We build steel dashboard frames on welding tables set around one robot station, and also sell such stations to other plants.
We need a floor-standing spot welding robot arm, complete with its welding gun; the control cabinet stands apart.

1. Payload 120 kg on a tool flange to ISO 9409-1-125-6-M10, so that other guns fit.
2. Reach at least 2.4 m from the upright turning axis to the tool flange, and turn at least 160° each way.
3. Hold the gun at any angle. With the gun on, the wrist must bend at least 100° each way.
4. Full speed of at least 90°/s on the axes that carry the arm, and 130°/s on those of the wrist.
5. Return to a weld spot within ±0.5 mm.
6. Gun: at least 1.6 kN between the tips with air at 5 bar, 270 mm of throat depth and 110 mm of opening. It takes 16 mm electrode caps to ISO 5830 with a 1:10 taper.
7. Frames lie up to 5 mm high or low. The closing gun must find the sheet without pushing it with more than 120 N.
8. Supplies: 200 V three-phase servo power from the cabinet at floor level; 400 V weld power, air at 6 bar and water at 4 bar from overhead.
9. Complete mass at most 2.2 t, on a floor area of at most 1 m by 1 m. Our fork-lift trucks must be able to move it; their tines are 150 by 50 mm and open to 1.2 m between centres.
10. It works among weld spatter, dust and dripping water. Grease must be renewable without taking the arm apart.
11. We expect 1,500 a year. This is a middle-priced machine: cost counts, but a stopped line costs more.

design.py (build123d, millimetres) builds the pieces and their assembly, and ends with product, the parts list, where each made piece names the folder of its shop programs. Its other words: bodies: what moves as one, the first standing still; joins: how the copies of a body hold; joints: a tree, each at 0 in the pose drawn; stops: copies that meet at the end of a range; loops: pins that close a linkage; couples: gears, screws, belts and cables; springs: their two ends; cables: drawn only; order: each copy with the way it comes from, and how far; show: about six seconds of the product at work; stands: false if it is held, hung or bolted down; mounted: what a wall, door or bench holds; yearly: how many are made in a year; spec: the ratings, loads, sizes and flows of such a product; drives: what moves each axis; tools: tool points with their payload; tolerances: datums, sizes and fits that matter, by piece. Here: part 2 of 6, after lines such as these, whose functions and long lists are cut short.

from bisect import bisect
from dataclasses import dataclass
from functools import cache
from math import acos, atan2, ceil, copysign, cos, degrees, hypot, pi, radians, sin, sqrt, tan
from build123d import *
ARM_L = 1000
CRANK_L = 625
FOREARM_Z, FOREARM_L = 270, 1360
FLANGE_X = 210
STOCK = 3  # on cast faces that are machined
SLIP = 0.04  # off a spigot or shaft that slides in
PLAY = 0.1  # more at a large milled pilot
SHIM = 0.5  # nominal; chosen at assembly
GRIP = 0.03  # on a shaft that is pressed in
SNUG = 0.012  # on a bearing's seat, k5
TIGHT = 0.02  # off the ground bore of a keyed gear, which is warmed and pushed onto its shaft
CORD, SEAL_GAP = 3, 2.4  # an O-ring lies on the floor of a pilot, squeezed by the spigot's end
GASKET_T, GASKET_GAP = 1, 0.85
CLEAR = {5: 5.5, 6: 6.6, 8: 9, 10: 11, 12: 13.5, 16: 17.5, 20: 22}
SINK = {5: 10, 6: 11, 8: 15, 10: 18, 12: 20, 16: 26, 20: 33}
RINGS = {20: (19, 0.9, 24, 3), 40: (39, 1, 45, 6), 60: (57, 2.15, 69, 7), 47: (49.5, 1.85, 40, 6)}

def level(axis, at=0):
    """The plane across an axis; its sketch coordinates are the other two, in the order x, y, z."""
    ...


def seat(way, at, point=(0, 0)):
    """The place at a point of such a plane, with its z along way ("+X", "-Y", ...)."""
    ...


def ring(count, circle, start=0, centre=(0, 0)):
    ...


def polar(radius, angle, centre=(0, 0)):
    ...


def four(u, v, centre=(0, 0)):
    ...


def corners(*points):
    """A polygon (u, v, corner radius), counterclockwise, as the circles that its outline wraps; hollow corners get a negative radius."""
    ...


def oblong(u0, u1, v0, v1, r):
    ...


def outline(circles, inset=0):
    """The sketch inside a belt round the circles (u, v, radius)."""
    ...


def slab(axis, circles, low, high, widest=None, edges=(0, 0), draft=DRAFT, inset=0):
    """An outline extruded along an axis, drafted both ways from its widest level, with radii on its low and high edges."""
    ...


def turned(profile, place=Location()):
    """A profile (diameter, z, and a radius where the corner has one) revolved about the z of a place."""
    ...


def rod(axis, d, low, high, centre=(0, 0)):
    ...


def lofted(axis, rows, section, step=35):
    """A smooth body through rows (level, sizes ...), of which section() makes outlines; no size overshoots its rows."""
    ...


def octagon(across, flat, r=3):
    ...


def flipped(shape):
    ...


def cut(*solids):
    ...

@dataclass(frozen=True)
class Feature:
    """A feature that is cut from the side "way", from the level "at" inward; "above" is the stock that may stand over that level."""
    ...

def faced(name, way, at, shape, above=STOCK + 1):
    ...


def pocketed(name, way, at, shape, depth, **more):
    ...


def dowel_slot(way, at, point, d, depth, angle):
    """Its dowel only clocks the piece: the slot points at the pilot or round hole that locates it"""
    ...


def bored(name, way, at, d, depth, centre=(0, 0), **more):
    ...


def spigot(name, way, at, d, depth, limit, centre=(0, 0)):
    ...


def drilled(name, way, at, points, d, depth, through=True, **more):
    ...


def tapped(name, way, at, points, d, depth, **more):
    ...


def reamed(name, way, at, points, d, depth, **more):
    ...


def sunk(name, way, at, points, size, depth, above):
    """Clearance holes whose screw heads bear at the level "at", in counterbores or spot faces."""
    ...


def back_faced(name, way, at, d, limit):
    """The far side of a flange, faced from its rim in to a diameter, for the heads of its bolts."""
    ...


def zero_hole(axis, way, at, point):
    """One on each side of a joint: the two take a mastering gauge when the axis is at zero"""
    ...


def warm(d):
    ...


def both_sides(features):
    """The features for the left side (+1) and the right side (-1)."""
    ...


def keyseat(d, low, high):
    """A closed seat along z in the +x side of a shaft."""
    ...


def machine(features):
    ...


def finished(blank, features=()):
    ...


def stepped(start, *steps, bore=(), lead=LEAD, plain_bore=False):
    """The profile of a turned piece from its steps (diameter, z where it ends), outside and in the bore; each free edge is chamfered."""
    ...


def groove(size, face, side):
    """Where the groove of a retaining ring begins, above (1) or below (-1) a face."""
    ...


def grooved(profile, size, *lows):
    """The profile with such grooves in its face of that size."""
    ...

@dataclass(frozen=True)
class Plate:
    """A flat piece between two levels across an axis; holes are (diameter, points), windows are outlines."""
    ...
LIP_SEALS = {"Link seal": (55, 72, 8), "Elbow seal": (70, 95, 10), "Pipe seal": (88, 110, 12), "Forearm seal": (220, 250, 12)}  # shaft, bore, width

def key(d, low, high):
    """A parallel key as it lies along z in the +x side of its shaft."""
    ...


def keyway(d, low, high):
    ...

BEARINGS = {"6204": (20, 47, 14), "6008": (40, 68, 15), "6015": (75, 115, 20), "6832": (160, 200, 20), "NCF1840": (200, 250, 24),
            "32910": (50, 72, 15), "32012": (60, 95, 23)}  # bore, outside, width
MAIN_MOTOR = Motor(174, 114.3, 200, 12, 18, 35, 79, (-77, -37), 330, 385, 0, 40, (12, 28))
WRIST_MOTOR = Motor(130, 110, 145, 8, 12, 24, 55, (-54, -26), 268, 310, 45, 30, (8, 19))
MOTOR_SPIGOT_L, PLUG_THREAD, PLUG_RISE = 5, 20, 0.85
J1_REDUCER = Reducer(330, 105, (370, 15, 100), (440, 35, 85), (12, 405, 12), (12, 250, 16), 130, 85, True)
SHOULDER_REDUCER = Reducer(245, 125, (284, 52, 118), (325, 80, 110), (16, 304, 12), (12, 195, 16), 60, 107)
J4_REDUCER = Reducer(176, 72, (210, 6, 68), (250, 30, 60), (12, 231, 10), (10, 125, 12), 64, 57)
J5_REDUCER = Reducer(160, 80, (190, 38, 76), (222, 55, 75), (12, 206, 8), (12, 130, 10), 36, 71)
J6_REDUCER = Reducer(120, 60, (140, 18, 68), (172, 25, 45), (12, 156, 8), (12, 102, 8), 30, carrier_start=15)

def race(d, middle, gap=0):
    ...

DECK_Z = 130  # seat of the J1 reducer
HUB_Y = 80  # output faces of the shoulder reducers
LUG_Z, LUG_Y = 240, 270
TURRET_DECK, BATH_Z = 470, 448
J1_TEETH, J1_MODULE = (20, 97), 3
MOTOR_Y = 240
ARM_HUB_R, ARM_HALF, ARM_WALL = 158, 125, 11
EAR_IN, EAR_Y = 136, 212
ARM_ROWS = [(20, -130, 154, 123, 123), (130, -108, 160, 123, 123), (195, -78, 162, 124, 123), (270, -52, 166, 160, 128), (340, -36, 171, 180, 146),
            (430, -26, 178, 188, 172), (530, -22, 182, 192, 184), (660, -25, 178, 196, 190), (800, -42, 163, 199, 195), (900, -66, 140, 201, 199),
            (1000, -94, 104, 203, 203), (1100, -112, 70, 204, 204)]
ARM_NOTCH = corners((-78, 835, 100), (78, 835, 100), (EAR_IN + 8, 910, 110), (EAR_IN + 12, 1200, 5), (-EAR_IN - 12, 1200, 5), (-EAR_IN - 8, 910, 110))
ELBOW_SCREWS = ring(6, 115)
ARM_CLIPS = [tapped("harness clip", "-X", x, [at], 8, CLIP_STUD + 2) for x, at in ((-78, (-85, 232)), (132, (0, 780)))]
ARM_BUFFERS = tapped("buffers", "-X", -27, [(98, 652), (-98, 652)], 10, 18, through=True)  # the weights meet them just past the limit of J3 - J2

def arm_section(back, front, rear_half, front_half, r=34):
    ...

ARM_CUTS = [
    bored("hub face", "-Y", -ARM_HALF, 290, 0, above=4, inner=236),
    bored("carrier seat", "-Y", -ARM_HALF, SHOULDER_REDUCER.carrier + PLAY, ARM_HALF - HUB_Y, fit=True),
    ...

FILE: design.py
@cache
def lower_arm_casting():
    w = ARM_WALL
    inside = [(z, back + w + 1, front - w, rear - w - 2, fore - w - 1) for z, back, front, rear, fore in ARM_ROWS[2:-2]]
    with BuildPart() as room:
        add(lofted("Z", inside, lambda *sizes: arm_section(*sizes, 24), 45))
        add(slab("Y", corners((-104, 70, 12), (144, 20, 8), (148, 215, 12), (-56, 215, 12)), -110, 110, edges=(6, 6)))
        cut(slab("Y", [(-150, 120, 160), (-10, 40, 120)], -14, 200), turned([(0, -130), (270, -130), (270, -60), (292, -44), (304, 0), (304, 130), (0, 130)], seat("+Y", 0)))
    with BuildPart() as arm:
        add(lofted("Z", ARM_ROWS, arm_section))
        add(slab("Y", [(0, ARM_L, 90), (-400, 0, 40), (560, 0, 40)], -230, 230), mode=Mode.INTERSECT)
        add(slab("Y", [(0, 0, ARM_HUB_R)], -ARM_HALF + 1, ARM_HALF, edges=(6, 6)))
        add(rod("Y", 280, -ARM_HALF - STOCK, -100))
        add(slab("X", oblong(-52, 52, 160, 296, 26), 150, 210, 150, (0, 4), 19))  # meets the J2 buffer
        cut(room.part, slab("X", ARM_NOTCH, -200, 250), slab("X", oblong(-122, 122, 685, 900, 40), -200, 20))
        add([rod("X", 22, clip.at, clip.at + 25, clip.points[0]) for clip in ARM_CLIPS])
        add([rod("X", 50, ARM_BUFFERS.at, ARM_BUFFERS.at + 17, point) for point in ARM_BUFFERS.points])
        for way, s in (("+Y", 1), ("-Y", -1)):
            add(turned([(0, EAR_IN), (112, EAR_IN), (130, 156), (164, 186), (160, EAR_Y + STOCK), (0, EAR_Y + STOCK)], seat(way, 0, (0, ARM_L))))
        cut(slab("Y", [(0, 0, 141), (-150, 120, 148), (-200, -200, 20), (60, -200, 20)], 0, 220),  # room for the crank
            slab("Y", oblong(0, 220, -220, -60, 10), 0, 220))
        add(turned([(0, -5), (176, -5), (172, 8), (166, 28), (0, 28)], seat("+Y", 0)))
        cut(turned([(0, -40), (116, -40, 12), (124, 30), (0, 30)], seat("+Y", 0)),
            turned([(196, -34, 8), (262, -34, 8), (270, 1), (184, 1)], seat("+Y", 0)),
            turned([(0, HUB_Y + STOCK), (236, HUB_Y + STOCK), (239, 135), (0, 135)], seat("-Y", 0)),
            rod("Y", 72, -230, 230, (0, ARM_L)),
            slab("X", oblong(-125, -45, 270, 390, 30), -120, 20))  # the harness enters here
    return arm.part


def make_lower_arm():
    return finished(lower_arm_casting(), ARM_CUTS)


# ---------------------------------------------------------------- crank, counterweight and link

PIVOT = (-CRANK_L, 0)
CRANK_HALF, PIVOT_Y, PIVOT_BORE = 70, 115, 55
LINK_HALF, LINK_GAP, LINK_BEARING_Y = 30, 38, 7
WEIGHT_BOLTS = [(-820, -3), (-810, -58), (-688, -198)]
CRANK_SIDE = corners((-60, 18, 10), (-430, 18, 150), (-560, 72, 80), (-700, 72, 80), (-846, 28, 20), (-830, -84, 60), (-710, -224, 50), (-610, -250, 90),
                     (-300, -212, 400), (-40, -122, 10))


def pivot_cuts(way, s, gap=LINK_GAP):
    return [bored("pin boss", way, s * PIVOT_Y, 124, 0, PIVOT, above=4, inner=45),
            bored("pin seat", way, s * PIVOT_Y, PIVOT_BORE, PIVOT_Y - gap + 1, PIVOT, inner=48, fit=True)]


def weight_seat_cuts(way, s):
    return [Feature("bore", "weight seats", way, s * CRANK_HALF, WEIGHT_BOLTS, 60, above=4),
            tapped("weight bolts", way, s * CRANK_HALF, WEIGHT_BOLTS, 16, 28)]


CRANK_CUTS = [
    bored("hub face", "+Y", ARM_HALF, 290, 0, above=4, inner=236),
    bored("carrier seat", "+Y", ARM_HALF, SHOULDER_REDUCER.carrier + PLAY, ARM_HALF - HUB_Y, fit=True),
    tapped("carrier bolts", "+Y", HUB_Y, SHOULDER_REDUCER.carrier_holes(), 16, 26),
    bored("inner face", "-Y", 6, 280, 0, above=4, inner=190),
    bored("bearing seat", "-Y", 6, 200 + SLIP, BEARINGS["6832"][2] + 1, inner=180, fit=True),  # the outer ring floats, as the reducers locate both hubs
    zero_hole("J3", "-X", -135, (105, 0)),
    *both_sides(pivot_cuts), *both_sides(weight_seat_cuts),
]


@cache
def crank_casting():
    plan = corners((-900, -66, 5), (-390, -66, 120), (-228, 14, 60), (0, 14, 5), (0, 66, 5), (-900, 66, 5))
    with BuildPart() as slot:
        add(slab("Z", corners((-900, -LINK_GAP, 5), (-400, -LINK_GAP, 90), (-258, LINK_GAP, 8), (-900, LINK_GAP, 5)), -300, 200))
        add(slab("Y", corners((-880, 150, 5), (-880, 36, 5), (-790, 24, 15), (-780, -70, 40), (-680, -172, 40), (-610, -222, 60), (-300, -186, 300), (-150, -135, 5), (-150, 150, 5)), -80, 80),
            mode=Mode.INTERSECT)
        add(slab("Y", corners((-400, 2, 14), (-440, 2, 100), (-548, 44, 10), (-560, -75, 50), (-720, -75, 14), (-610, -218, 60), (-400, -192, 14)), -53, 53, edges=(8, 8)))
    with BuildPart() as crank:
        add(slab("Y", CRANK_SIDE, -80, 80))
        add(slab("Z", plan, -300, 200), mode=Mode.INTERSECT)
        fillet([e for e in crank.edges() if abs(e.tangent_at(0.5).Y) < 0.99], 8)
        add(slab("Y", [(0, 0, 135)], 6 - STOCK, ARM_HALF + STOCK))
        add(slab("Y", [(*PIVOT, 55)], -PIVOT_Y - STOCK, PIVOT_Y + STOCK, 0))
        add([rod("Y", 34, -CRANK_HALF - STOCK, CRANK_HALF + STOCK, point) for point in WEIGHT_BOLTS])
        cut(slot.part, rod("Y", 48, -130, 130, PIVOT), turned([(262, 71), (274, 69), (274, 79), (262, 77)], seat("+Y", 0)),
            turned([(0, HUB_Y + STOCK), (236, HUB_Y + STOCK), (239, 135), (0, 135)], seat("+Y", 0)),
            turned([(0, 0), (194, 0), (193, 23), (184, 23), (182, 36, 5), (0, 36)], seat("+Y", 0)))
    return crank.part


def make_crank():
    return finished(crank_casting(), CRANK_CUTS)


# The counterweight is cast steel, since this foundry does not pour iron so thick
WEIGHT_Y, DISH_Y, WEIGHT_SEAT = 190, 126, 168
WEIGHT_SIDE = corners((-395, 22, 24), (-520, 128, 200), (-660, 190, 150), (-785, 198, 30), (-842, 160, 30), (-858, 10, 150), (-838, -88, 70), (-714, -232, 50),
                      (-610, -260, 60), (-545, -252, 24))
DISH = [(-CRANK_L, 0, 205), (-400, -110, 150), (-300, 200, 100), (-610, 200, 110)]


def weight_cuts(s):
    out, back = ("+Y", "-Y")[::s]
    return [Feature("bore", "seats", back, s * CRANK_HALF, WEIGHT_BOLTS, 60, above=4), *sunk("bolts", out, s * WEIGHT_SEAT, WEIGHT_BOLTS, 16, WEIGHT_SEAT - CRANK_HALF, 24)]


@cache
def weight_casting(s):
    """The left half (1) shows the link pin; the right half (-1) covers it."""
    floor, back = DISH_Y if s > 0 else DISH_Y + 24, CRANK_HALF + 2
    with BuildPart() as weight:
        add(slab("Y", WEIGHT_SIDE, back, WEIGHT_Y, back, (0, 12)))
        add([slab("Y", [(*point, 18)], CRANK_HALF - STOCK, back, back, draft=10) for point in WEIGHT_BOLTS])
        cut(slab("Y", DISH, floor, WEIGHT_Y + 1, WEIGHT_Y + 1, (16, 0), 38, inset=30))
        cut(slab("X", corners((WEIGHT_Y + 10, 30, 5), (260, 30, 5), (260, 260, 5), (162, 260, 5), (165, 95, 30)), -900, -600))
        cut(turned([(0, back - 1), (118, back - 1), (112, 138), (0, 138)], seat("+Y", 0, PIVOT)))
        if s < 0:
            mirror(about=Plane.XZ, mode=Mode.REPLACE)
    return weight.part


def make_left_weight():
    return finished(weight_casting(1), weight_cuts(1))


def make_right_weight():
    return finished(weight_casting(-1), weight_cuts(-1))


LINK_EYES, LINK_BOSSES, LINK_BOSS_Y = [(0, 0), (0, ARM_L)], [(-14, 470), (-14, 545)], 28
LINK_JOURNAL, LINK_SEAT, LINK_BEARING_W = BEARINGS["32910"]
LINK_LAND = 66  # the land between the outer rings is bored to clear the cages


def link_eye_cuts(way, s):
    return [Feature("bore", "eye faces", way, s * LINK_HALF, LINK_EYES, 116, above=4, inner=50),
            Feature("bore", "bearing seats", way, s * LINK_HALF, LINK_EYES, LINK_SEAT, LINK_HALF - LINK_BEARING_Y, inner=56, fit=True)]


# Grease enters between the two bearings of each eye, passes their rollers and leaves under the seals' lips
LINK_NIPPLES = tapped("grease nipples", "-X", -49, LINK_EYES, 8, 17, through=True)
LINK_CUTS = [*both_sides(link_eye_cuts), Feature("bore", "lands", "+Y", LINK_BEARING_Y, LINK_EYES, LINK_LAND, 2 * LINK_BEARING_Y + 1, inner=56),
             Feature("sink", "nipple seats", "-X", LINK_NIPPLES.at, LINK_EYES, 14, above=4), LINK_NIPPLES]


@cache
def link_casting():
    with BuildPart() as link:
        add(slab("Y", oblong(-25, 25, 0, ARM_L, 8), -25, 25, 0, (4, 4), 2))
        for low, high in ((70, 880), (895, 940)):
            flute = slab("Y", oblong(-15, 15, low, high, 10), 9, 26, 26, (4, 0), 8)
            cut(flute, flipped(flute))
        add([slab("Y", [(*point, 50)], -LINK_HALF - STOCK, LINK_HALF + STOCK, 0) for point in LINK_EYES])
        add([slab("Y", [(*point, 14)], -LINK_BOSS_Y, LINK_BOSS_Y, 0, (2, 2), 2) for point in LINK_BOSSES])
        cut(*(turned([(0, -40), (60, -40), (57, 0), (60, 40), (0, 40)], seat("+Y", 0, point)) for point in LINK_EYES))
    return link.part


def make_link():
    return finished(link_casting(), LINK_CUTS)


# ---------------------------------------------------------------- elbow housing; the origin is on the elbow axis

AXIS = (0, FOREARM_Z)
J4_FACE = -60  # output face of the J4 reducer
BARREL_REAR, BARREL_FRONT = J4_FACE - J4_REDUCER.flange[1], 118
J4_BEARING_X, J4_BEARING_END, RETAINER_SCREWS = 96, 120, ring(12, 281, 15)
LUG_IN, LUG_OUT, ELBOW_BEARING_Y = 66, 126, 93
# A cap closes each elbow bearing toward the harness and stops on its outer ring. It goes in last, from between the lugs,
# so that an anvil can back the inner ring through its seat while the shaft is pressed in
SEALING_CAP = (85, 10)
SEALING_CAP_Y, CAP_MOUTH = ELBOW_BEARING_Y - SEALING_CAP[1], SEALING_CAP[0] + 4
SIDE_PAD_Y, SIDE_PAD_HOLES = 150, four(55, 75, (10, FOREARM_Z))
TAIL_IN, TAIL_OUT, WEB_X = 88, 108, -330  # the link stays 19 clear of the web's end
TAIL_SIDE = [(80, 100, 25), (-285, 25, 100), (-540, 268, -210), (-CRANK_L, 0, 57), (-215, -262, -200), (-20, 0, 72)]
BOX_SCREWS = [(-560, -30), (-560, 30)]
SADDLE_AT, SADDLE_Z, SADDLE_SCREWS = (-258, 0), -46, [(0, -48), (0, 48)]  # holds the harness on the tail's web


def elbow_side_cuts(way, s):
    return [faced("side pads", way, s * SIDE_PAD_Y, oblong(-75, 92, 165, 375, 10)),
            tapped("side pads", way, s * SIDE_PAD_Y, SIDE_PAD_HOLES, 10, 18),
            bored("lug face", way, s * LUG_OUT, 136, 0, above=4, inner=74),
            bored("elbow bearing seat", way, s * LUG_OUT, warm(95), LUG_OUT - ELBOW_BEARING_Y, inner=76, fit=True),
            bored("sealing cap seat", way, s * ELBOW_BEARING_Y, SEALING_CAP[0], ELBOW_BEARING_Y - LUG_IN, inner=76, fit=True), *pivot_cuts(way, s, TAIL_IN)]


ELBOW_CUTS = [
    bored("mouth", "+X", BARREL_FRONT, 310, 0, AXIS, above=4, inner=230),
    bored("forearm bearing seat", "+X", BARREL_FRONT, warm(250), BARREL_FRONT - J4_BEARING_X, AXIS, inner=232, fit=True),
    tapped("retainer screws", "+X", BARREL_FRONT, [(y, z + FOREARM_Z) for y, z in RETAINER_SCREWS], 8, 17),
    bored("reducer seat", "-X", BARREL_REAR, 256, 0, AXIS, above=4, inner=200),
    bored("reducer pilot", "-X", BARREL_REAR, J4_REDUCER.case[0] + PLAY, 26, AXIS, inner=200, fit=True),
    tapped("reducer bolts", "-X", BARREL_REAR, J4_REDUCER.case_holes(AXIS), 10, 20),
    *both_sides(elbow_side_cuts), zero_hole("J4", "+Z", FOREARM_Z + 149, (107, 0)),
    Feature("sink", "box seats", "-Y", -PIVOT_Y, BOX_SCREWS, 26, above=4),
    tapped("box screws", "-Y", -PIVOT_Y, BOX_SCREWS, 6, 13),
    tapped("saddle screws", "+Z", SADDLE_Z, [(SADDLE_AT[0], y) for _, y in SADDLE_SCREWS], 6, 17, through=True),
]


@cache
def elbow_casting():
    along = seat("+X", 0, AXIS)
    with BuildPart() as elbow:
        add(slab("Y", TAIL_SIDE, -TAIL_OUT, TAIL_OUT, edges=(8, 8)))
        add(slab("Y", [(0, 0, 78), (92, 110, 20), (92, 190, 20), (-64, 190, 20)], -122, 122, edges=(10, 10)))
        add(slab("Y", oblong(-215, 85, 84, 120, 8), -113, 113, edges=(3, 3)))  # the type plate's pad
        add(rod("Y", 124, -LUG_OUT - STOCK, LUG_OUT + STOCK))
        add(rod("Y", 110, -PIVOT_Y - STOCK, PIVOT_Y + STOCK, PIVOT))
        add([slab("Y", [(x, 20, 11), (x, 85 if x > -300 else 70, 11)], -114, 114, edges=(3, 3)) for x in (-275, -395)])
        add([rod("Y", 20, -PIVOT_Y - STOCK, -100, point) for point in BOX_SCREWS])
        cut(slab("Y", corners((-720, -120, 5), (WEB_X, -120, 5), (WEB_X, -46, 5), (-200, -46, 10), (-200, -120, 5), (-104, -120, 5), (-104, 200, 5), (-720, 200, 5)), -TAIL_IN, TAIL_IN))
        add(turned([(0, BARREL_REAR - STOCK), (252, BARREL_REAR - STOCK), (252, BARREL_REAR + 2), (278, BARREL_REAR + 4, 8), (282, 84, 6), (298, 92, 5),
                    (298, BARREL_FRONT + STOCK), (0, BARREL_FRONT + STOCK)], along))
        for x in (-45, 65):
            add(slab("Y", [(x, FOREARM_Z - 75, 15), (x, FOREARM_Z + 75, 15)], -SIDE_PAD_Y - STOCK, SIDE_PAD_Y + STOCK))
            add(slab("Z", [(x, -60, 15), (x, 60, 15)], FOREARM_Z, FOREARM_Z + 152, edges=(0, 3)))
        cut(turned([(0, -100), (203, -100), (203, -55), (234, -35, 10), (238, 99), (243, 99), (244, 130), (0, 130)], along),
            slab("X", oblong(-LUG_IN, LUG_IN, -150, 42, 24), -150, 150),
            slab("X", oblong(-84, 84, 58, 118, 16), -150, 0), slab("Y", corners((-52, 60, 12), (62, 60, 12), (78, 110, 12), (78, 190, 12), (-52, 190, 12)), -106, 106) - rod("X", 272, -70, 90, AXIS),
            slab("X", oblong(-LUG_IN + 4, LUG_IN - 4, 0, 80, 16), -150, 60),
            turned([(0, -140), (78, -140), (78, -LUG_IN - 10), (CAP_MOUTH, -LUG_IN - 1), (CAP_MOUTH, LUG_IN + 1), (78, LUG_IN + 10), (78, 140), (0, 140)], seat("+Y", 0)),
            rod("Y", 48, -130, 130, PIVOT))
    return elbow.part


def make_elbow_housing():
    return finished(elbow_casting(), ELBOW_CUTS)


# ---------------------------------------------------------------- forearm; x as on the elbow housing, about its own axis

TUBE_END, TUBE_FLANGE_T, NECK = 840, 24, 240
WRIST_BOLTS = four(102, 76) + four(76, 102)
NECK_SHAPE = oblong(-NECK / 2, NECK / 2, -NECK / 2, NECK / 2, 56)
HOSE_PADS_X, HOSE_PADS_Z = ((215, 290), (430, 590), (690, 790)), (-42, 42)
WRIST_PILOT, WRIST_DOWEL = 180, [(0, 106)]
JOURNAL_END, TRACK_END = J4_BEARING_END + 0.5, 137  # the reducer locates the tube, so its shoulder stands clear of the bearing
FOREARM_CUTS = [
    bored("wrist face", "+X", TUBE_END, 310, 0, above=4, inner=164),
    bored("wrist pilot", "+X", TUBE_END, WRIST_PILOT, 12 + SEAL_GAP, inner=164, fit=True),
    drilled("wrist bolts", "+X", TUBE_END, WRIST_BOLTS, CLEAR[12], TUBE_FLANGE_T),
    back_faced("bolt seat", "+X", TUBE_END - TUBE_FLANGE_T, 227, 300), reamed("dowel", "+X", TUBE_END, WRIST_DOWEL, 10, 13), zero_hole("J4", "+Z", 120.3, (155, 0)),
    bored("carrier face", "-X", J4_FACE, 176, 0, above=4, inner=56),
    bored("shaft bearing seat", "-X", J4_FACE, warm(68), 16, inner=56, fit=True),
    tapped("carrier bolts", "-X", J4_FACE, J4_REDUCER.carrier_holes(), 12, 26),
    spigot("journal", "-X", J4_BEARING_X - 4, 200 + 2 * GRIP, JOURNAL_END - J4_BEARING_X + 4, 262),
    spigot("seal track", "-X", JOURNAL_END, LIP_SEALS["Forearm seal"][0], TRACK_END - JOURNAL_END, 272),
]
# It clamps the outer ring of the roller bearing, which takes most of the forearm's moment off the reducer, and holds its seal
RETAINER_FACE, RETAINER_SEAL_X = BARREL_FRONT + 10, J4_BEARING_END + 3
RETAINER = stepped(BARREL_FRONT, (297, RETAINER_FACE), (266, TRACK_END - 2), bore=[(250 + PLAY, J4_BEARING_END), (238, RETAINER_SEAL_X), (250, TRACK_END - 2)], lead=0.5)
# A slot in its back leads the grease from the nipple across the outer ring's end to the rollers
RETAINER_NIPPLE = tapped("grease nipple", "+Z", RETAINER_FACE, [(142, 0)], 8, RETAINER_FACE - BARREL_FRONT, through=True)
RETAINER_CUTS = [drilled("screws", "+Z", RETAINER_FACE, RETAINER_SCREWS, CLEAR[8], RETAINER_FACE - BARREL_FRONT), RETAINER_NIPPLE,
                 pocketed("grease way", "-Z", BARREL_FRONT, [(116, 0, 3), (142, 0, 3)], 3.5)]


@cache
def forearm_casting():
    along = seat("+X", 0)
    with BuildPart() as tube:
        add(turned([(0, J4_FACE - STOCK), (156, J4_FACE - STOCK), (160, 60, 10), (186, J4_BEARING_X - 4), (206, J4_BEARING_X - 4), (206, JOURNAL_END - STOCK),
                    (226, JOURNAL_END - STOCK), (226, TRACK_END - STOCK), (241, TRACK_END - STOCK), (222, TUBE_END - 10), (0, TUBE_END - 10)], along))
        add(slab("X", NECK_SHAPE, TUBE_END - TUBE_FLANGE_T - STOCK, TUBE_END + STOCK, edges=(2, 0)))
        for low, high in HOSE_PADS_X:
            add([slab("Y", [(low, z, 10), (high, z, 10)], 80, 120, edges=(0, 3)) for z in HOSE_PADS_Z])  # hose clamp pads
        cut(turned([(0, -70), (58, -70), (58, -20), (120, -16, 12), (124, 62, 30), (174, 104, 15), (177, 120, 15), (215, 154, 20), (198, 812, 10), (168, 820), (168, 850), (0, 850)], along))
    return tube.part


def make_forearm():
    return finished(forearm_casting(), FOREARM_CUTS)


# ---------------------------------------------------------------- wrist; the origin is where its three axes meet

NECK_X = TUBE_END - FOREARM_L
SIDE_TEETH, SIDE_MODULE = 60, 2.5  # the gears under both covers
IDLER_X = -SIDE_TEETH * SIDE_MODULE
CROSS_X = 2 * IDLER_X
RIGHT_Y, LEFT_Y, FORK_IN = -150, 140, 102
J5_FACE = -65
J5_SEAT = J5_FACE - J5_REDUCER.flange[1]
RIGHT_CHEEK = [(0, 0, 155), (-215, 0, 138), (-350, 32, 52), (-350, -32, 52), (-215, 0, 138)]
LEFT_CHEEK = [(0, 0, 102), (-348, 48, 54), (-348, -48, 54)]
RIGHT_SCREWS = [*(polar(144, a) for a in (-65, -27, 27, 65)), *((x, s * z) for x, z in ((-90, 137), (-235, 125), (-372, 66)) for s in (1, -1))]
LEFT_SCREWS = [polar(92, 40), polar(92, -40), (-75, 91), (-75, -91), (-225, 91), (-225, -91), (-378, 78), (-378, -78)]
CARTRIDGE_D, CARTRIDGE_RIM, CARTRIDGE_RIM_T = 75, 112, 12
CARTRIDGE_SCREWS, INPUT_SCREWS = ring(4, 94, 45), ring(4, 155, 45)
INPUT_BORE, THROAT_X, IDLER_SEAT = 132, -211, 9
# x, right side, left side, half height, corner radius
FORK_ROWS = [(NECK_X - STOCK, -121, 121, 121, 56), (-470, -126, 121, 121, 52), (-410, -138, 128, 119, 42), (-330, -140, 130, 116, 34), (-180, -140, 130, 100, 30)]


def cartridge_cuts(way, at, x, depth):
    inward = at - copysign(CARTRIDGE_RIM_T, at)
    return [bored("cartridge recess", way, at, CARTRIDGE_RIM + 1, CARTRIDGE_RIM_T, (x, 0), inner=68),
            bored("cartridge seat", way, inward, CARTRIDGE_D, depth, (x, 0), inner=68, fit=True),
            tapped("cartridge screws", way, inward, [(u + x, v) for u, v in CARTRIDGE_SCREWS], 6, 14)]


def idler_cuts(way, at, centre):
    return [bored("idler seat", way, at, 20, IDLER_SEAT, centre, fit=True), tapped("idler screw", way, at - copysign(IDLER_SEAT, at), [centre], 6, 11)]

FORK_CUTS = [
    bored("neck face", "-X", NECK_X, 312, 0, above=4, inner=120),
    bored("input seat", "-X", NECK_X, INPUT_BORE, 27, inner=124, fit=True),
    tapped("wrist bolts", "-X", NECK_X, WRIST_BOLTS, 12, 27), reamed("dowel", "-X", NECK_X, WRIST_DOWEL, 10, 13),
    tapped("input screws", "-X", NECK_X, INPUT_SCREWS, 6, 15),
    faced("right cheek", "-Y", RIGHT_Y, oblong(-420, 170, -170, 170, 10)),
    bored("reducer recess", "-Y", RIGHT_Y, 224, J5_SEAT - RIGHT_Y, inner=182),
    bored("reducer pilot", "-Y", J5_SEAT, J5_REDUCER.case[0] + PLAY, 19, inner=182, fit=True),
    tapped("reducer bolts", "-Y", J5_SEAT, J5_REDUCER.case_holes(), 8, -J5_SEAT - FORK_IN, through=True),
    *cartridge_cuts("-Y", RIGHT_Y, CROSS_X, 37),
    *idler_cuts("-Y", RIGHT_Y, (IDLER_X, 0)),
    tapped("cover screws", "-Y", RIGHT_Y, RIGHT_SCREWS, 6, 14),
    faced("left cheek", "+Y", LEFT_Y, oblong(-420, 120, -120, 120, 10)),
    *cartridge_cuts("+Y", LEFT_Y, CROSS_X, 31), *cartridge_cuts("+Y", LEFT_Y, 0, 27),
    *idler_cuts("+Y", LEFT_Y, (IDLER_X, 0)),
    *both_sides(lambda way, s: [drilled("grease passage", way, s * (FORK_IN + 15), [(-252, -s * 56)], 10, 22)]),  # both covers and the bevels share one bath
    tapped("cover screws", "+Y", LEFT_Y, LEFT_SCREWS, 6, 14),
]
FORK_ZERO = [zero_hole("J5", "+Z", LEFT_CHEEK[0][2], (0, 122))]


@cache
def fork_casting():
    with BuildPart() as fork:
        add(lofted("X", FORK_ROWS, lambda right, left, half, r: oblong(right, left, -half, half, r)))
        cut(rod("Y", 430, -160, 160), slab("X", oblong(-160, 160, -130, 130, 5), THROAT_X, 0))
        add(slab("Y", RIGHT_CHEEK, RIGHT_Y - STOCK, -FORK_IN, edges=(0, 8)))
        add(slab("Y", LEFT_CHEEK, FORK_IN, LEFT_Y + STOCK, edges=(8, 0)))
        for shape, s, hub in ((RIGHT_CHEEK, -1, 270), (LEFT_CHEEK, 1, 170)):  # reliefs under the covers
            bosses = [rod("Y", d, -170, 170, (x, 0)) for x, d in ((0, hub), (IDLER_X, 50), (CROSS_X, 124))]
            cut(slab("Y", shape, *sorted((s * (FORK_IN + 15), s * 160)), inset=22) - bosses)
        cut(slab("X", oblong(-102, 98, -88, 88, 40), NECK_X + 26, -229, edges=(12, 12)), rod("X", 124, NECK_X - 5, NECK_X + 30),
            rod("Y", 68, -160, 160, (CROSS_X, 0)), rod("Y", 68, 0, 160),
            turned([(0, 90), (183, 90), (183, -J5_SEAT + STOCK), (217, -J5_SEAT + STOCK), (219, 160), (0, 160)], seat("-Y", 0)))
    return fork.part


def make_wrist_fork():
    return finished(fork_casting(), FORK_CUTS + FORK_ZERO)


COVER_H, COVER_ROOM, COVER_SEAT, COVER_RIM = 30, 23, 14, 19
RIGHT_PLUGS, LEFT_PLUGS = [(0, 81), (0, -81), (-334, 0)], [(-225, 45), (-225, -45)]


def cover_cuts(s, at, screws, plugs):
    out, back = ("+Y", "-Y")[::s]
    return [faced("joint face", back, at, oblong(-420, 170, -170, 170, 10)), *sunk("screws", out, at + s * COVER_SEAT, screws, 6, COVER_SEAT, 18),
            tapped("grease ports", out, at + s * COVER_H, plugs, 10, COVER_H - COVER_ROOM, through=True)]


RIGHT_COVER_CUTS = cover_cuts(-1, RIGHT_Y, RIGHT_SCREWS, RIGHT_PLUGS)
LEFT_COVER_CUTS = cover_cuts(1, LEFT_Y, LEFT_SCREWS, LEFT_PLUGS)


def gasket(axis, face, side, shape, screws, window=None):
    """Drawn at its free thickness, in the middle of its gap."""
    low = face + (side * GASKET_GAP - GASKET_T) / 2
    return Plate(axis, low, low + GASKET_T, shape, [(CLEAR[6], screws)], [window or [(u, v, r - COVER_RIM) for u, v, r in shape]])


RIGHT_GASKET, LEFT_GASKET = gasket("Y", RIGHT_Y, -1, RIGHT_CHEEK, RIGHT_SCREWS), gasket("Y", LEFT_Y, 1, LEFT_CHEEK, LEFT_SCREWS)


@cache
def cover_casting(s):
    shape, at = (LEFT_CHEEK, LEFT_Y) if s > 0 else (RIGHT_CHEEK, -RIGHT_Y)
    with BuildPart() as cover:
        loft([level("Y", at + rise) * outline(shape, inset) for rise, inset in ((-STOCK, 0), (16, 0.6), (COVER_H, 17))], ruled=True)
        fillet(cover.edges().filter_by_position(Axis.Y, at + 15.9, at + 16.1) + cover.edges().group_by(Axis.Y)[-1], 8)
        cut(slab("Y", shape, at - STOCK - 1, at + COVER_ROOM, at - STOCK - 1, (0, 3), inset=COVER_RIM))
        if s < 0:
            mirror(about=Plane.XZ, mode=Mode.REPLACE)
    return cover.part


def make_right_cover():
    return finished(cover_casting(-1), RIGHT_COVER_CUTS)


def make_left_cover():
    return finished(cover_casting(1), LEFT_COVER_CUTS)


J6_FACE = 180
NOSE_X, TOWER_X, BODY_Y = J6_FACE - J6_REDUCER.flange[1], -120, 98
CAP_SCREWS = four(56, 56)
TOWER_SHAPE, CAP_ROOM = octagon(148, 104, 10), octagon(126, 52, 14)
J6_PORTS = [tapped("grease port", way, s * 74, [(-90, 22)], 10, 23, through=True) for way, s in (("+Z", 1), ("-Z", -1))]
WRIST_BODY_CUTS = [
    bored("nose", "+X", NOSE_X, 220, 0, above=4, inner=130),
    bored("reducer recess", "+X", NOSE_X, 173, 20, inner=132),
    bored("reducer pilot", "+X", NOSE_X - 20, J6_REDUCER.case[0] + PLAY, J6_REDUCER.pilot_depth, inner=76, fit=True),
    tapped("reducer bolts", "+X", NOSE_X - 20, J6_REDUCER.case_holes(), 8, 18),
    faced("cap seat", "-X", TOWER_X, oblong(-90, 90, -90, 90, 10)),
    tapped("cap screws", "-X", TOWER_X, CAP_SCREWS, 6, 14),
    bored("right face", "-Y", -BODY_Y, 200, 0, above=4, inner=150),
    bored("carrier seat", "-Y", -BODY_Y, J5_REDUCER.carrier + PLAY, BODY_Y + J5_FACE, fit=True),
    tapped("carrier bolts", "-Y", J5_FACE, J5_REDUCER.carrier_holes(), 10, 20),
    bored("left face", "+Y", BODY_Y, 170, 0, above=4, inner=100),
    bored("bearing seat", "+Y", BODY_Y, warm(115), 20, inner=100, fit=True), *J6_PORTS,
]
WRIST_BODY_ZEROS = [zero_hole("J5", "+Z", 98, (0, 78)), zero_hole("J6", "+Z", 96.7, (118, 0))]


@cache
def wrist_body_casting():
    with BuildPart() as body:
        add(slab("X", TOWER_SHAPE, TOWER_X - STOCK, 90))
        add(turned([(0, 40), (140, 40), (193, 92, 12), (194, NOSE_X + STOCK), (0, NOSE_X + STOCK)], seat("+X", 0)))
        add(turned([(0, 30), (190, 30), (228, 56, 10), (228, 95, 5), (186, 95), (184, BODY_Y + STOCK), (0, BODY_Y + STOCK)], seat("-Y", 0)))
        add(turned([(0, 20), (140, 20), (196, 60, 10), (196, 95, 5), (156, 95), (154, BODY_Y + STOCK), (0, BODY_Y + STOCK)], seat("+Y", 0)))
        add(slab("Y", corners((-112, -84, 8), (100, -96, 8), (100, 96, 8), (-112, 84, 8)), -10, 10, edges=(4, 4)))
        cut(slab("X", oblong(-38, 56, -52, 52, 30), -130, 100),
            turned([(0, 90), (78, 90), (78, 113), (133, 113), (134, 170), (0, 170)], seat("+X", 0)),
            turned([(0, 40), (101, 40), (103, 110), (0, 110)], seat("+Y", 0)),
            turned([(0, STOCK - J5_FACE), (152, STOCK - J5_FACE), (154, 110), (0, 110)], seat("-Y", 0)))
    return body.part


def make_wrist_body():
    return finished(wrist_body_casting(), WRIST_BODY_CUTS + WRIST_BODY_ZEROS)


CAP_X = -192
CAP_GASKET = gasket("X", TOWER_X, -1, TOWER_SHAPE, CAP_SCREWS, CAP_ROOM)
WRIST_CAP_CUTS = [faced("joint face", "+X", TOWER_X, oblong(-90, 90, -90, 90, 10)), *sunk("screws", "-X", TOWER_X - COVER_SEAT, CAP_SCREWS, 6, COVER_SEAT, 6)]


@cache
def wrist_cap_casting():
    rim = TOWER_X + STOCK
    with BuildPart() as cap:
        add(slab("X", TOWER_SHAPE, TOWER_X - 16, rim, rim, (3, 0)))
        add(slab("X", octagon(142, 58, 16), CAP_X, TOWER_X - 10, TOWER_X - 10, (8, 0), 3))
        cut(slab("X", CAP_ROOM, CAP_X + 7, rim + 1, rim + 1, (5, 0), 3))
    return cap.part


def make_wrist_cap():
    return finished(wrist_cap_casting(), WRIST_CAP_CUTS)


# ---------------------------------------------------------------- gears and shafts

PRESSURE_ANGLE, BACKLASH = 20, 0.05  # off each gear: the wrist's trains add 0.4 arcmin to J5 and 0.9 to J6
PINION_BACKLASH = 0.15  # off the pinions of J1, J5 and J6, whose centre distances take the play of two large pilots
PLUG_RIM, PLUG_RIM_T = 8, 4


@dataclass(frozen=True)
class Gear:
    """A spur gear about z, with teeth between two levels of its turned blank; the keyway and the first tooth point to +x."""
    module: float
    teeth: int
    low: float
    high: float
    blank: list
    bore: float
    keyed: bool = True
    fit: float = 0
    cuts: tuple = ()
    backlash: float = BACKLASH

    @property
    def ground(self):
        return self.bore + self.fit


def half_tooth(module, teeth, radius, backlash=BACKLASH):
    """Half the angle that an involute tooth takes up at a radius."""
    pitch, angle = module * teeth / 2, radians(PRESSURE_ANGLE)
    roll = acos(min(pitch * cos(angle) / radius, 1))
    return degrees((pi * module / 2 - backlash) / 2 / pitch + tan(angle) - angle - tan(roll) + roll)


def tip(module, teeth):
    return module * (teeth + 2)


def make_gear(gear):
    m, count = gear.module, gear.teeth
    radii = [m * (count / 2 + h) for h in (-1.25, -0.65, -0.1, 0.5, 1.1)]
    flank = [polar(r, 180 / count - half_tooth(m, count, r, gear.backlash)) for r in radii]
    other = [(x, -y) for x, y in flank]
    with BuildSketch(Plane.XY.offset(gear.low)) as gap:
        with BuildLine():
            Spline(flank)
            Spline(other)
            Line(flank[0], other[0])
            Line(flank[-1], other[-1])
        make_face()
    tooth_gap = Solid.extrude(gap.sketch.face(), (0, 0, gear.high - gear.low))
    with BuildPart() as wheel:
        add(turned(gear.blank))
        with PolarLocations(0, count, 180 / count):
            add(tooth_gap, mode=Mode.SUBTRACT, clean=False)
        if gear.keyed:
            cut(keyway(gear.bore, -1, 200))
        machine(gear.cuts)
    return wheel.part


def keyed_gear(module, teeth, width, bore, hub=0, length=0, fit=-TIGHT, cuts=(), plugged=False, backlash=BACKLASH):
    """Teeth from z = 0, and a hub that runs on to the whole length; a plugged gear has a recess for the rim of its plug."""
    steps = [(tip(module, teeth), width), *([(hub, length)] if hub else [])]
    return Gear(module, teeth, 0, width, stepped(0, *steps, bore=[(bore + PLUG_RIM + 1, PLUG_RIM_T)] * plugged + [(bore + fit, steps[-1][1])], lead=0.5), bore, True, fit, cuts, backlash)


def pinion(module, teeth, width, bore, hub, length, screw_at):
    """It slides onto a motor's keyed shaft by hand, and a set screw holds it."""
    return keyed_gear(module, teeth, width, bore, hub, length, SLIP / 2, (tapped("set screw", "+Y", hub / 2, [(0, screw_at)], 6, 9, through=True),),
                      backlash=PINION_BACKLASH)


def pinion_plug(motor, reach):
    """A pinion whose teeth lie beyond the motor's shaft is shrunk on; this plug, bolted hard onto the shaft's end, retains it."""
    size = motor.centre[0]
    return stepped(0, (motor.shaft + PLUG_RIM, PLUG_RIM_T), (motor.shaft - PLAY, reach), bore=[(SINK[size], size + 1), (CLEAR[size], reach)], lead=0.5)


def idler_gear(module, teeth):
    """z = 0 is the face that carries its pin."""
    return Gear(module, teeth, 1, 1 + GEAR_W, stepped(1, (tip(module, teeth), 1 + GEAR_W), bore=[(42, 2), (47, 1 + GEAR_W)], lead=0.4), 47, False)


CENTRE_GEAR_Z, CENTRE_GEAR_WEB = 340, 22
CENTRE_GEAR_SCREWS = ring(6, 135)
CENTRE_GEAR = Gear(J1_MODULE, J1_TEETH[1], 0, 28, stepped(0, (tip(J1_MODULE, J1_TEETH[1]), 28), bore=[(110, CENTRE_GEAR_WEB), (250, 28)]), 110, False,
                   cuts=(drilled("screws", "+Z", CENTRE_GEAR_WEB, CENTRE_GEAR_SCREWS, CLEAR[8], CENTRE_GEAR_WEB),))
J1_PINION = keyed_gear(J1_MODULE, J1_TEETH[0], 32, MAIN_MOTOR.shaft, 50, 100, plugged=True, backlash=PINION_BACKLASH)
J1_PINION_Z = CENTRE_GEAR_Z - 2
J1_PLUG = pinion_plug(MAIN_MOTOR, TURRET_DECK - MAIN_MOTOR.shaft_l - J1_PINION_Z)

GEAR_W, REAR_MODULE = 16, 2
J4_TEETH, SHAFT_TEETH = (30, 55, 70), (32, 68)
GEAR_PLANE = {"J4": -151, "J5": -178, "J6": -204}  # front faces of the gears behind the elbow
J4_PINION = keyed_gear(REAR_MODULE, J4_TEETH[0], GEAR_W, WRIST_MOTOR.shaft, 40, 71, plugged=True)
J4_IDLER = idler_gear(REAR_MODULE, J4_TEETH[1])
J4_GEAR = keyed_gear(REAR_MODULE, J4_TEETH[2], GEAR_W, 60)
WRIST_PINION = pinion(REAR_MODULE, SHAFT_TEETH[0], GEAR_W, WRIST_MOTOR.shaft, 40, 44, 23)
PULLER_HOLES = (tapped("puller holes", "+Z", GEAR_W, ring(2, 84, 90), 8, GEAR_W, through=True),)
J5_GEAR = keyed_gear(REAR_MODULE, SHAFT_TEETH[1], GEAR_W, 40, cuts=PULLER_HOLES)
J6_GEAR = keyed_gear(REAR_MODULE, SHAFT_TEETH[1], GEAR_W, 20, cuts=PULLER_HOLES)
SIDE_FACE, SIDE_GEAR_L = GEAR_W + 1, 23  # its outer face stands so far off the cheek
SIDE_GEAR = keyed_gear(SIDE_MODULE, SIDE_TEETH, GEAR_W, 20, 28, SIDE_GEAR_L)
SIDE_IDLER = idler_gear(SIDE_MODULE, SIDE_TEETH)


@dataclass(frozen=True)
class Mitre:
    """A bought bevel gear of 45 degrees, its flanks ground after hardening: the apex is the origin, the gear lies below it."""
    teeth: int
    face: float
    bore: int
    dish: float
    hub: tuple  # steps (diameter, depth below the apex)
    module: float = 4

    @property
    def cone(self):
        return self.module * self.teeth / sqrt(2)

    @property
    def ground(self):
        return self.bore - TIGHT

    def point(self, share, height, across=0):
        """At a share of the cone's length, a height above the pitch cone and a distance across, both as at the large end."""
        return share * (self.cone + height) / sqrt(2), share * across, share * (height - self.cone) / sqrt(2)

    def flank(self, share_of_height):
        """Height and half width of the tooth gap at the large end, from the root (0) to above the tip (1)."""
        teeth = self.teeth * sqrt(2)
        radius = self.cone + self.module * (-1.2 + 2.5 * share_of_height)
        along, across = polar(radius, 180 / teeth - half_tooth(self.module, teeth, radius))
        return along - self.cone, across

    @property
    def blank(self):
        small, m = 1 - self.face / self.cone, self.module
        toe, heel, back = self.point(small, 0.9 * m), self.point(1, 0.9 * m), self.point(1, -1.2 * m)[2] - 6
        hub = [p for (d, depth), start in zip(self.hub, (-back, *(h[1] for h in self.hub))) for p in ((d, -start), (d, -depth))]
        return [(self.ground, 0.5 - self.hub[-1][1]), (self.ground, -self.dish), (2 * (toe[0] - toe[2] - self.dish), -self.dish), (2 * toe[0], toe[2]),
                (2 * heel[0], heel[2]), (2 * heel[0], back), *hub, (self.bore + 1, -self.hub[-1][1])]


BIG_MITRE = Mitre(30, 14, 40, 58, ((56, 79), (48, 80)))
CROSS_MITRE = Mitre(30, 14, 20, 52, ((56, 79), (28, 84)))
SMALL_MITRE = Mitre(17, 12, 20, 29, ((34, 48),))


def make_mitre(gear):
    flank = [gear.flank(k / 8) for k in range(9)]
    wires = []
    for share in (0.95 - gear.face / gear.cone, 1.25):
        left, right = ([gear.point(share, h, s * w) for h, w in flank] for s in (1, -1))
        wires.append(Wire([Edge.make_spline(left), Edge.make_line(left[-1], right[-1]), Edge.make_spline(right[::-1]), Edge.make_line(right[0], left[0])]))
    with BuildPart() as wheel:
        add(turned(gear.blank))
        with PolarLocations(0, gear.teeth, 180 / gear.teeth):
            add(Solid.make_loft(wires, ruled=True), mode=Mode.SUBTRACT, clean=False)
        cut(keyway(gear.bore, -100, 0))
    return wheel.part


# The input cartridge: z = 0 is the fork's neck face
INPUT_BEARINGS = (-12, CROSS_X - NECK_X - BIG_MITRE.hub[-1][1] - 15)
INPUT_CARTRIDGE = stepped(-12, (WRIST_PILOT - SLIP - PLAY, 0), (INPUT_BORE - PLAY, 20), (84, INPUT_BEARINGS[1] + 14),
                          bore=[(warm(68), 3), (62, INPUT_BEARINGS[1]), (warm(68), INPUT_BEARINGS[1] + 14)])
INPUT_CARTRIDGE_CUTS = [drilled("screws", "-Z", -12, INPUT_SCREWS, CLEAR[6], 12)]

# The two long shafts lie along z, which counts as x does on the elbow housing; their faces are the outer faces of their gears
APEX_X = FOREARM_L + CROSS_X
KEY_L, NEEDLE_D, NEEDLE_L, THRUST_L, SHAFT_LEAD = 14, 26, 16, 3.95, 0.4
OUTER_FACES, INNER_FACES = (GEAR_PLANE["J5"] - GEAR_W, APEX_X - BIG_MITRE.dish), (GEAR_PLANE["J6"] - GEAR_W, APEX_X - SMALL_MITRE.dish)
OUTER_ENDS, INNER_ENDS = ((low - RINGS[d][3], high + RINGS[d][3]) for d, (low, high) in ((40, OUTER_FACES), (20, INNER_FACES)))
OUTER_KEYS, INNER_KEYS = ([low + 1, high - 1 - KEY_L] for low, high in (OUTER_FACES, INNER_FACES))
OUTER_GROOVES = [groove(40, OUTER_FACES[0], -1), groove(40, GEAR_PLANE["J5"], 1), groove(40, TUBE_END + INPUT_BEARINGS[0], -1), groove(40, OUTER_FACES[1], 1)]
INNER_GROOVES = [groove(20, INNER_FACES[0], -1), groove(20, INNER_FACES[1], 1)]
OUTER_BORE = [(NEEDLE_D, OUTER_ENDS[0] + NEEDLE_L), (25, OUTER_ENDS[1] - NEEDLE_L), (NEEDLE_D, OUTER_ENDS[1])]
OUTER_SHAFT = grooved(stepped(OUTER_ENDS[0], (40, OUTER_ENDS[1]), bore=OUTER_BORE, lead=SHAFT_LEAD, plain_bore=True), 40, *OUTER_GROOVES)
INNER_SHAFT = grooved(stepped(INNER_ENDS[0], (20, INNER_ENDS[1]), lead=SHAFT_LEAD), 20, *INNER_GROOVES)
OUTER_SHAFT_CUTS = [keyseat(40, z, z + KEY_L) for z in OUTER_KEYS]
INNER_SHAFT_CUTS = [keyseat(20, z, z + KEY_L) for z in INNER_KEYS]
STEADY_Z = sum(OUTER_ENDS) / 2  # a bush here lifts the inner shaft's whirling speed from 1,700 to 6,900 rpm; it runs at 1,400

# A bevel cartridge: z = 0 is the cheek's face, the bevel lies below
CROSS_BEARINGS = (-66, SIDE_FACE - SIDE_GEAR_L - 14)
CROSS_END = SMALL_MITRE.dish - LEFT_Y
CROSS_GROOVES = {"small mitre": groove(20, CROSS_END, -1), "cross mitre": groove(20, CROSS_MITRE.dish + RIGHT_Y, -1), "side gear": groove(20, SIDE_FACE, 1)}
CROSS_SHAFT = grooved(stepped(CROSS_END - RINGS[20][3], (20 + SNUG, CROSS_BEARINGS[0] + 14), (26, CROSS_BEARINGS[1]), (20 + SNUG, SIDE_FACE + RINGS[20][3]), lead=0.5),
                      20, *CROSS_GROOVES.values())
CROSS_KEYS = {"small mitre": CROSS_END + 2, "cross mitre": CROSS_END + 22, "side gear": 0}
CROSS_SHAFT_CUTS = [keyseat(20, z, z + KEY_L) for z in CROSS_KEYS.values()]
CARTRIDGE_GROOVE = groove(47, CROSS_BEARINGS[1] + 14, 1)  # its ring takes the bevel's thrust
CARTRIDGE = grooved(stepped(-69, (CARTRIDGE_D - SLIP, SHIM - CARTRIDGE_RIM_T), (CARTRIDGE_RIM, 0), bore=[(42, CROSS_BEARINGS[0]), (47, 0)]), 47, CARTRIDGE_GROOVE)
CARTRIDGE_CUTS = sunk("screws", "+Z", -6.5, CARTRIDGE_SCREWS, 6, CARTRIDGE_RIM_T - SHIM - 6.5, 6.5)
MESH_SHIM = Plate("Z", -CARTRIDGE_RIM_T, SHIM - CARTRIDGE_RIM_T, [(0, 0, CARTRIDGE_RIM / 2 - 1)], [(CARTRIDGE_D + 1, [(0, 0)]), (CLEAR[6], CARTRIDGE_SCREWS)])  # sets the mitres' backlash
MITRE_SPACER = stepped(SMALL_MITRE.hub[-1][1] - LEFT_Y, (28, CROSS_BEARINGS[0]), bore=[(20.2, CROSS_BEARINGS[0])], lead=0.5)
IDLER_PIN = stepped(0.5 - IDLER_SEAT, (20 - SLIP, 16), (26, 19), lead=0.5)
IDLER_PIN_CUTS = sunk("screw", "+Z", 12, [(0, 0)], 6, 11.5 + IDLER_SEAT, 7)
# The outer faces of the gears on the reducers' inputs
INPUT_FACES = {"J4": J4_FACE - GEAR_PLANE["J4"] + GEAR_W, "J5": J5_FACE - RIGHT_Y + SIDE_FACE, "J6": J6_FACE - SMALL_MITRE.dish}


def make_reducer_input(r, *steps, bore=(), face=None):
    """The input shaft that comes with a reducer, from 8 inside its output face; a gear that ends at face has a key and a ring groove."""
    profile, d = stepped(8, *steps, bore=bore), steps[-1][0]
    with BuildPart() as shaft:
        add(turned(grooved(profile, d, groove(d, face, 1)) if face else profile))
        add(turned([(r.bore - 2, 22), *race(r.bore, 30), (r.bore - 2, 38)]))
        if face:
            add(key(d, face - 1 - KEY_L, face - 1))
        if r is SHOULDER_REDUCER:
            cut(keyway(MAIN_MOTOR.shaft, MOTOR_Y - HUB_Y - MAIN_MOTOR.shaft_l, 200))
    return shaft.part


def make_j1_input():
    top = CENTRE_GEAR_Z - DECK_Z
    shaft = make_reducer_input(J1_REDUCER, (J1_REDUCER.bore, 105), (110, top - 16), (155, top), (CENTRE_GEAR.bore - SLIP, top + 10), bore=[(90, top + 10)])
    return finished(shaft, [drilled("gear screws", "+Z", top, CENTRE_GEAR_SCREWS, 8, 16)])


def make_shoulder_input():
    return make_reducer_input(SHOULDER_REDUCER, (SHOULDER_REDUCER.bore, 150), bore=[(0, 78), (MAIN_MOTOR.shaft + SLIP / 2, 150)])


def make_j4_input():
    face = INPUT_FACES["J4"]
    end = face + RINGS[J4_GEAR.bore][3]
    return make_reducer_input(J4_REDUCER, (J4_REDUCER.bore, face - GEAR_W), (J4_GEAR.bore, end), bore=[(46, end)], face=face)


def make_j5_input():
    face = INPUT_FACES["J5"]
    return make_reducer_input(J5_REDUCER, (J5_REDUCER.bore, face - SIDE_GEAR_L), (20, face + RINGS[20][3]), face=face)


def make_j6_input():
    face = INPUT_FACES["J6"]
    return make_reducer_input(J6_REDUCER, (J6_REDUCER.bore, 104), (20, face + RINGS[20][3]), face=face)


# The gear case behind the elbow; y and z count from the forearm's axis
CASE_FRONT, CASE_REAR, CASE_WALL, CASE_PLATE_T = J4_FACE - J4_REDUCER.flange[2], -225, 24, 20
CASE_SEAT = CASE_FRONT - 15
J4_IDLER_AT = (0, -REAR_MODULE * (J4_TEETH[2] + J4_TEETH[1]) / 2)
WRIST_MOTORS_AT = {"J4": (0, J4_IDLER_AT[1] - REAR_MODULE * (J4_TEETH[1] + J4_TEETH[0]) / 2),
                   "J5": polar(REAR_MODULE * sum(SHAFT_TEETH) / 2, 225), "J6": polar(REAR_MODULE * sum(SHAFT_TEETH) / 2, 315)}
CASE_HALF = [(104, 22, -12), (121, -11, 21), (121, -121, 21), (87, -152, -10), (56, -261, 21)]
CASE_SHAPE = [(0, 0, 92), *((-y, z, r) for y, z, r in CASE_HALF), *CASE_HALF[::-1]]
CASE_SCREWS = [(s * y, z) for y, z in (polar(84.5, 58), (116, 2.5), (70.5, -200)) for s in (1, -1)]
CASE_DOWELS = [polar(84.5, 25), polar(84.5, 155)]
J4_PORTS = [tapped("grease inlet", "+Y", 142, [(-190, -105)], 10, 15, through=True), tapped("grease outlet", "+Z", 92, [(-190, 0)], 10, 16, through=True)]
GEAR_CASE_CUTS = [
    faced("plate joint", "-X", CASE_REAR, oblong(-160, 160, -300, 160, 10)),
    *sunk("reducer bolts", "-X", CASE_SEAT, J4_REDUCER.case_holes(), 10, CASE_FRONT - CASE_SEAT, 10),
    Feature("sink", "idler boss", "-X", GEAR_PLANE["J4"] + 1, [J4_IDLER_AT], 42, above=4),
    *idler_cuts("-X", GEAR_PLANE["J4"] + 1, J4_IDLER_AT),
    tapped("plate screws", "-X", CASE_REAR, CASE_SCREWS, 6, 14),
    reamed("dowels", "-X", CASE_REAR, CASE_DOWELS, 6, 10),
    bored("reducer side", "+X", CASE_FRONT, 276, 0, above=4, inner=192),
    bored("reducer pilot", "+X", CASE_FRONT, J4_REDUCER.case[0] + PLAY, J4_REDUCER.pilot_depth, inner=192, fit=True),
]
GEAR_PLATE = Plate("X", CASE_REAR - CASE_PLATE_T, CASE_REAR, CASE_SHAPE, [(98, list(WRIST_MOTORS_AT.values()))])
J4_PLUG = pinion_plug(WRIST_MOTOR, GEAR_PLANE["J4"] - GEAR_PLATE.low - WRIST_MOTOR.shaft_l)
GEAR_PLATE_CUTS = [
    Feature("bore", "motor pilots", "-X", GEAR_PLATE.low, list(WRIST_MOTORS_AT.values()), WRIST_MOTOR.spigot, MOTOR_SPIGOT_L + SEAL_GAP, inner=98, fit=True),
    tapped("motor bolts", "-X", GEAR_PLATE.low, [p for at in WRIST_MOTORS_AT.values() for p in WRIST_MOTOR.holes(at)], 8, 13),
    drilled("screws", "-X", GEAR_PLATE.low, CASE_SCREWS, CLEAR[6], CASE_PLATE_T),
    reamed("dowel", "-X", GEAR_PLATE.low, CASE_DOWELS[:1], 6, CASE_PLATE_T, through=True), dowel_slot("-X", GEAR_PLATE.low, CASE_DOWELS[1], 6, CASE_PLATE_T + 0.5, 0),
]


@cache
def gear_case_casting():
    rim, floor = CASE_REAR - STOCK, CASE_FRONT - CASE_WALL
    with BuildPart() as case:
        add(slab("X", CASE_SHAPE, rim, CASE_FRONT - 3, edges=(0, 8)))
        add(rod("X", 252, floor, CASE_FRONT + STOCK))
        cut(slab("X", CASE_SHAPE, rim - 1, floor, inset=15), rod("X", 196, CASE_SEAT, CASE_FRONT + 5), rod("X", 130, floor, CASE_FRONT))
        add(rod("X", 36, GEAR_PLANE["J4"] + 1 - STOCK, floor, J4_IDLER_AT))
    return case.part


def make_gear_case():
    return finished(gear_case_casting(), GEAR_CASE_CUTS + J4_PORTS)


# ISO 9409-1-125-6-M10 tool flange; z counts from the wrist's centre
TOOL_BOLTS, TOOL_DOWEL, TOOL_RECESS = ring(6, 125, 30), [(62.5, 0)], 80
TOOL_FLANGE = stepped(NOSE_X + 10, (200, FLANGE_X - 8), (160, FLANGE_X), bore=[(J6_REDUCER.carrier, J6_FACE), (0, FLANGE_X - 8), (TOOL_RECESS, FLANGE_X)])
TOOL_FLANGE_CUTS = [*sunk("carrier screws", "+Z", FLANGE_X - 12, J6_REDUCER.carrier_holes(), 8, FLANGE_X - 12 - J6_FACE, 12),
                    tapped("tool bolts", "+Z", FLANGE_X, TOOL_BOLTS, 10, 18), reamed("dowel", "+Z", FLANGE_X, TOOL_DOWEL, 10, 12)]
TOOL_FLANGE_ZERO = [zero_hole("J6", "+Y", 100, (0, FLANGE_X - 20))]

# ---------------------------------------------------------------- pivots; z counts from the robot's middle plane

BALANCER_Y, EYE_T, EYE_PIN, EYE_BORE = 305, 30, 30, 36
EYE_IN, PIN_END = BALANCER_Y - EYE_T / 2 - 0.2, BALANCER_Y + EYE_T / 2 + 0.2
ELBOW_CAP_Y = 228
ELBOW_SHAFT = stepped(ELBOW_BEARING_Y - 2, (60 + SNUG, ELBOW_BEARING_Y + 23), (70, EAR_IN), (80 - SLIP, EAR_Y + SHIM), (150, ELBOW_CAP_Y), (52, EYE_IN), (EYE_PIN - 0.05, PIN_END))
ELBOW_SHAFT_CUTS = [*sunk("screws", "+Z", ELBOW_CAP_Y - 10, ELBOW_SCREWS, 10, ELBOW_CAP_Y - 10 - EAR_Y - SHIM, 10), tapped("end screw", "+Z", PIN_END, [(0, 0)], 10, 20)]
# Grease comes out behind the bearing, passes its rollers and leaves under the seal's lip
ELBOW_NIPPLE = tapped("grease nipple", "+Y", 75, [(0, ELBOW_CAP_Y - 8)], 8, 9)
ELBOW_GREASE_WAY = [drilled("grease way", "-Z", ELBOW_BEARING_Y - 2, [(0, 0)], 12, ELBOW_CAP_Y - ELBOW_BEARING_Y - 2, False),
                    drilled("grease way", "+Y", ELBOW_NIPPLE.at, ELBOW_NIPPLE.points, 6.8, ELBOW_NIPPLE.at - 3, False), ELBOW_NIPPLE]
ELBOW_SHIM = Plate("Z", EAR_Y, EAR_Y + SHIM, [(0, 0, 74)], [(81, [(0, 0)]), (CLEAR[10], ELBOW_SCREWS)])  # sets the elbow bearings' preload
LUG_PIN = stepped(LUG_Y - 15, (40 - SLIP, LUG_Y), (80, LUG_Y + 14), (44, EYE_IN), (EYE_PIN - 0.05, PIN_END), bore=[(CLEAR[10], PIN_END)])
END_WASHER = stepped(PIN_END, (44, PIN_END + 4), bore=[(CLEAR[10], PIN_END + 4)])
PIN_CAP_Y = PIVOT_Y + 8
# The pin's end is drawn onto a shim in the sleeve, which sets the bearings' preload; a second shim brings both caps onto the cheeks
SLEEVE_FLOOR = PIVOT_Y - 18  # the pin reaches into both cheeks of the elbow's tail
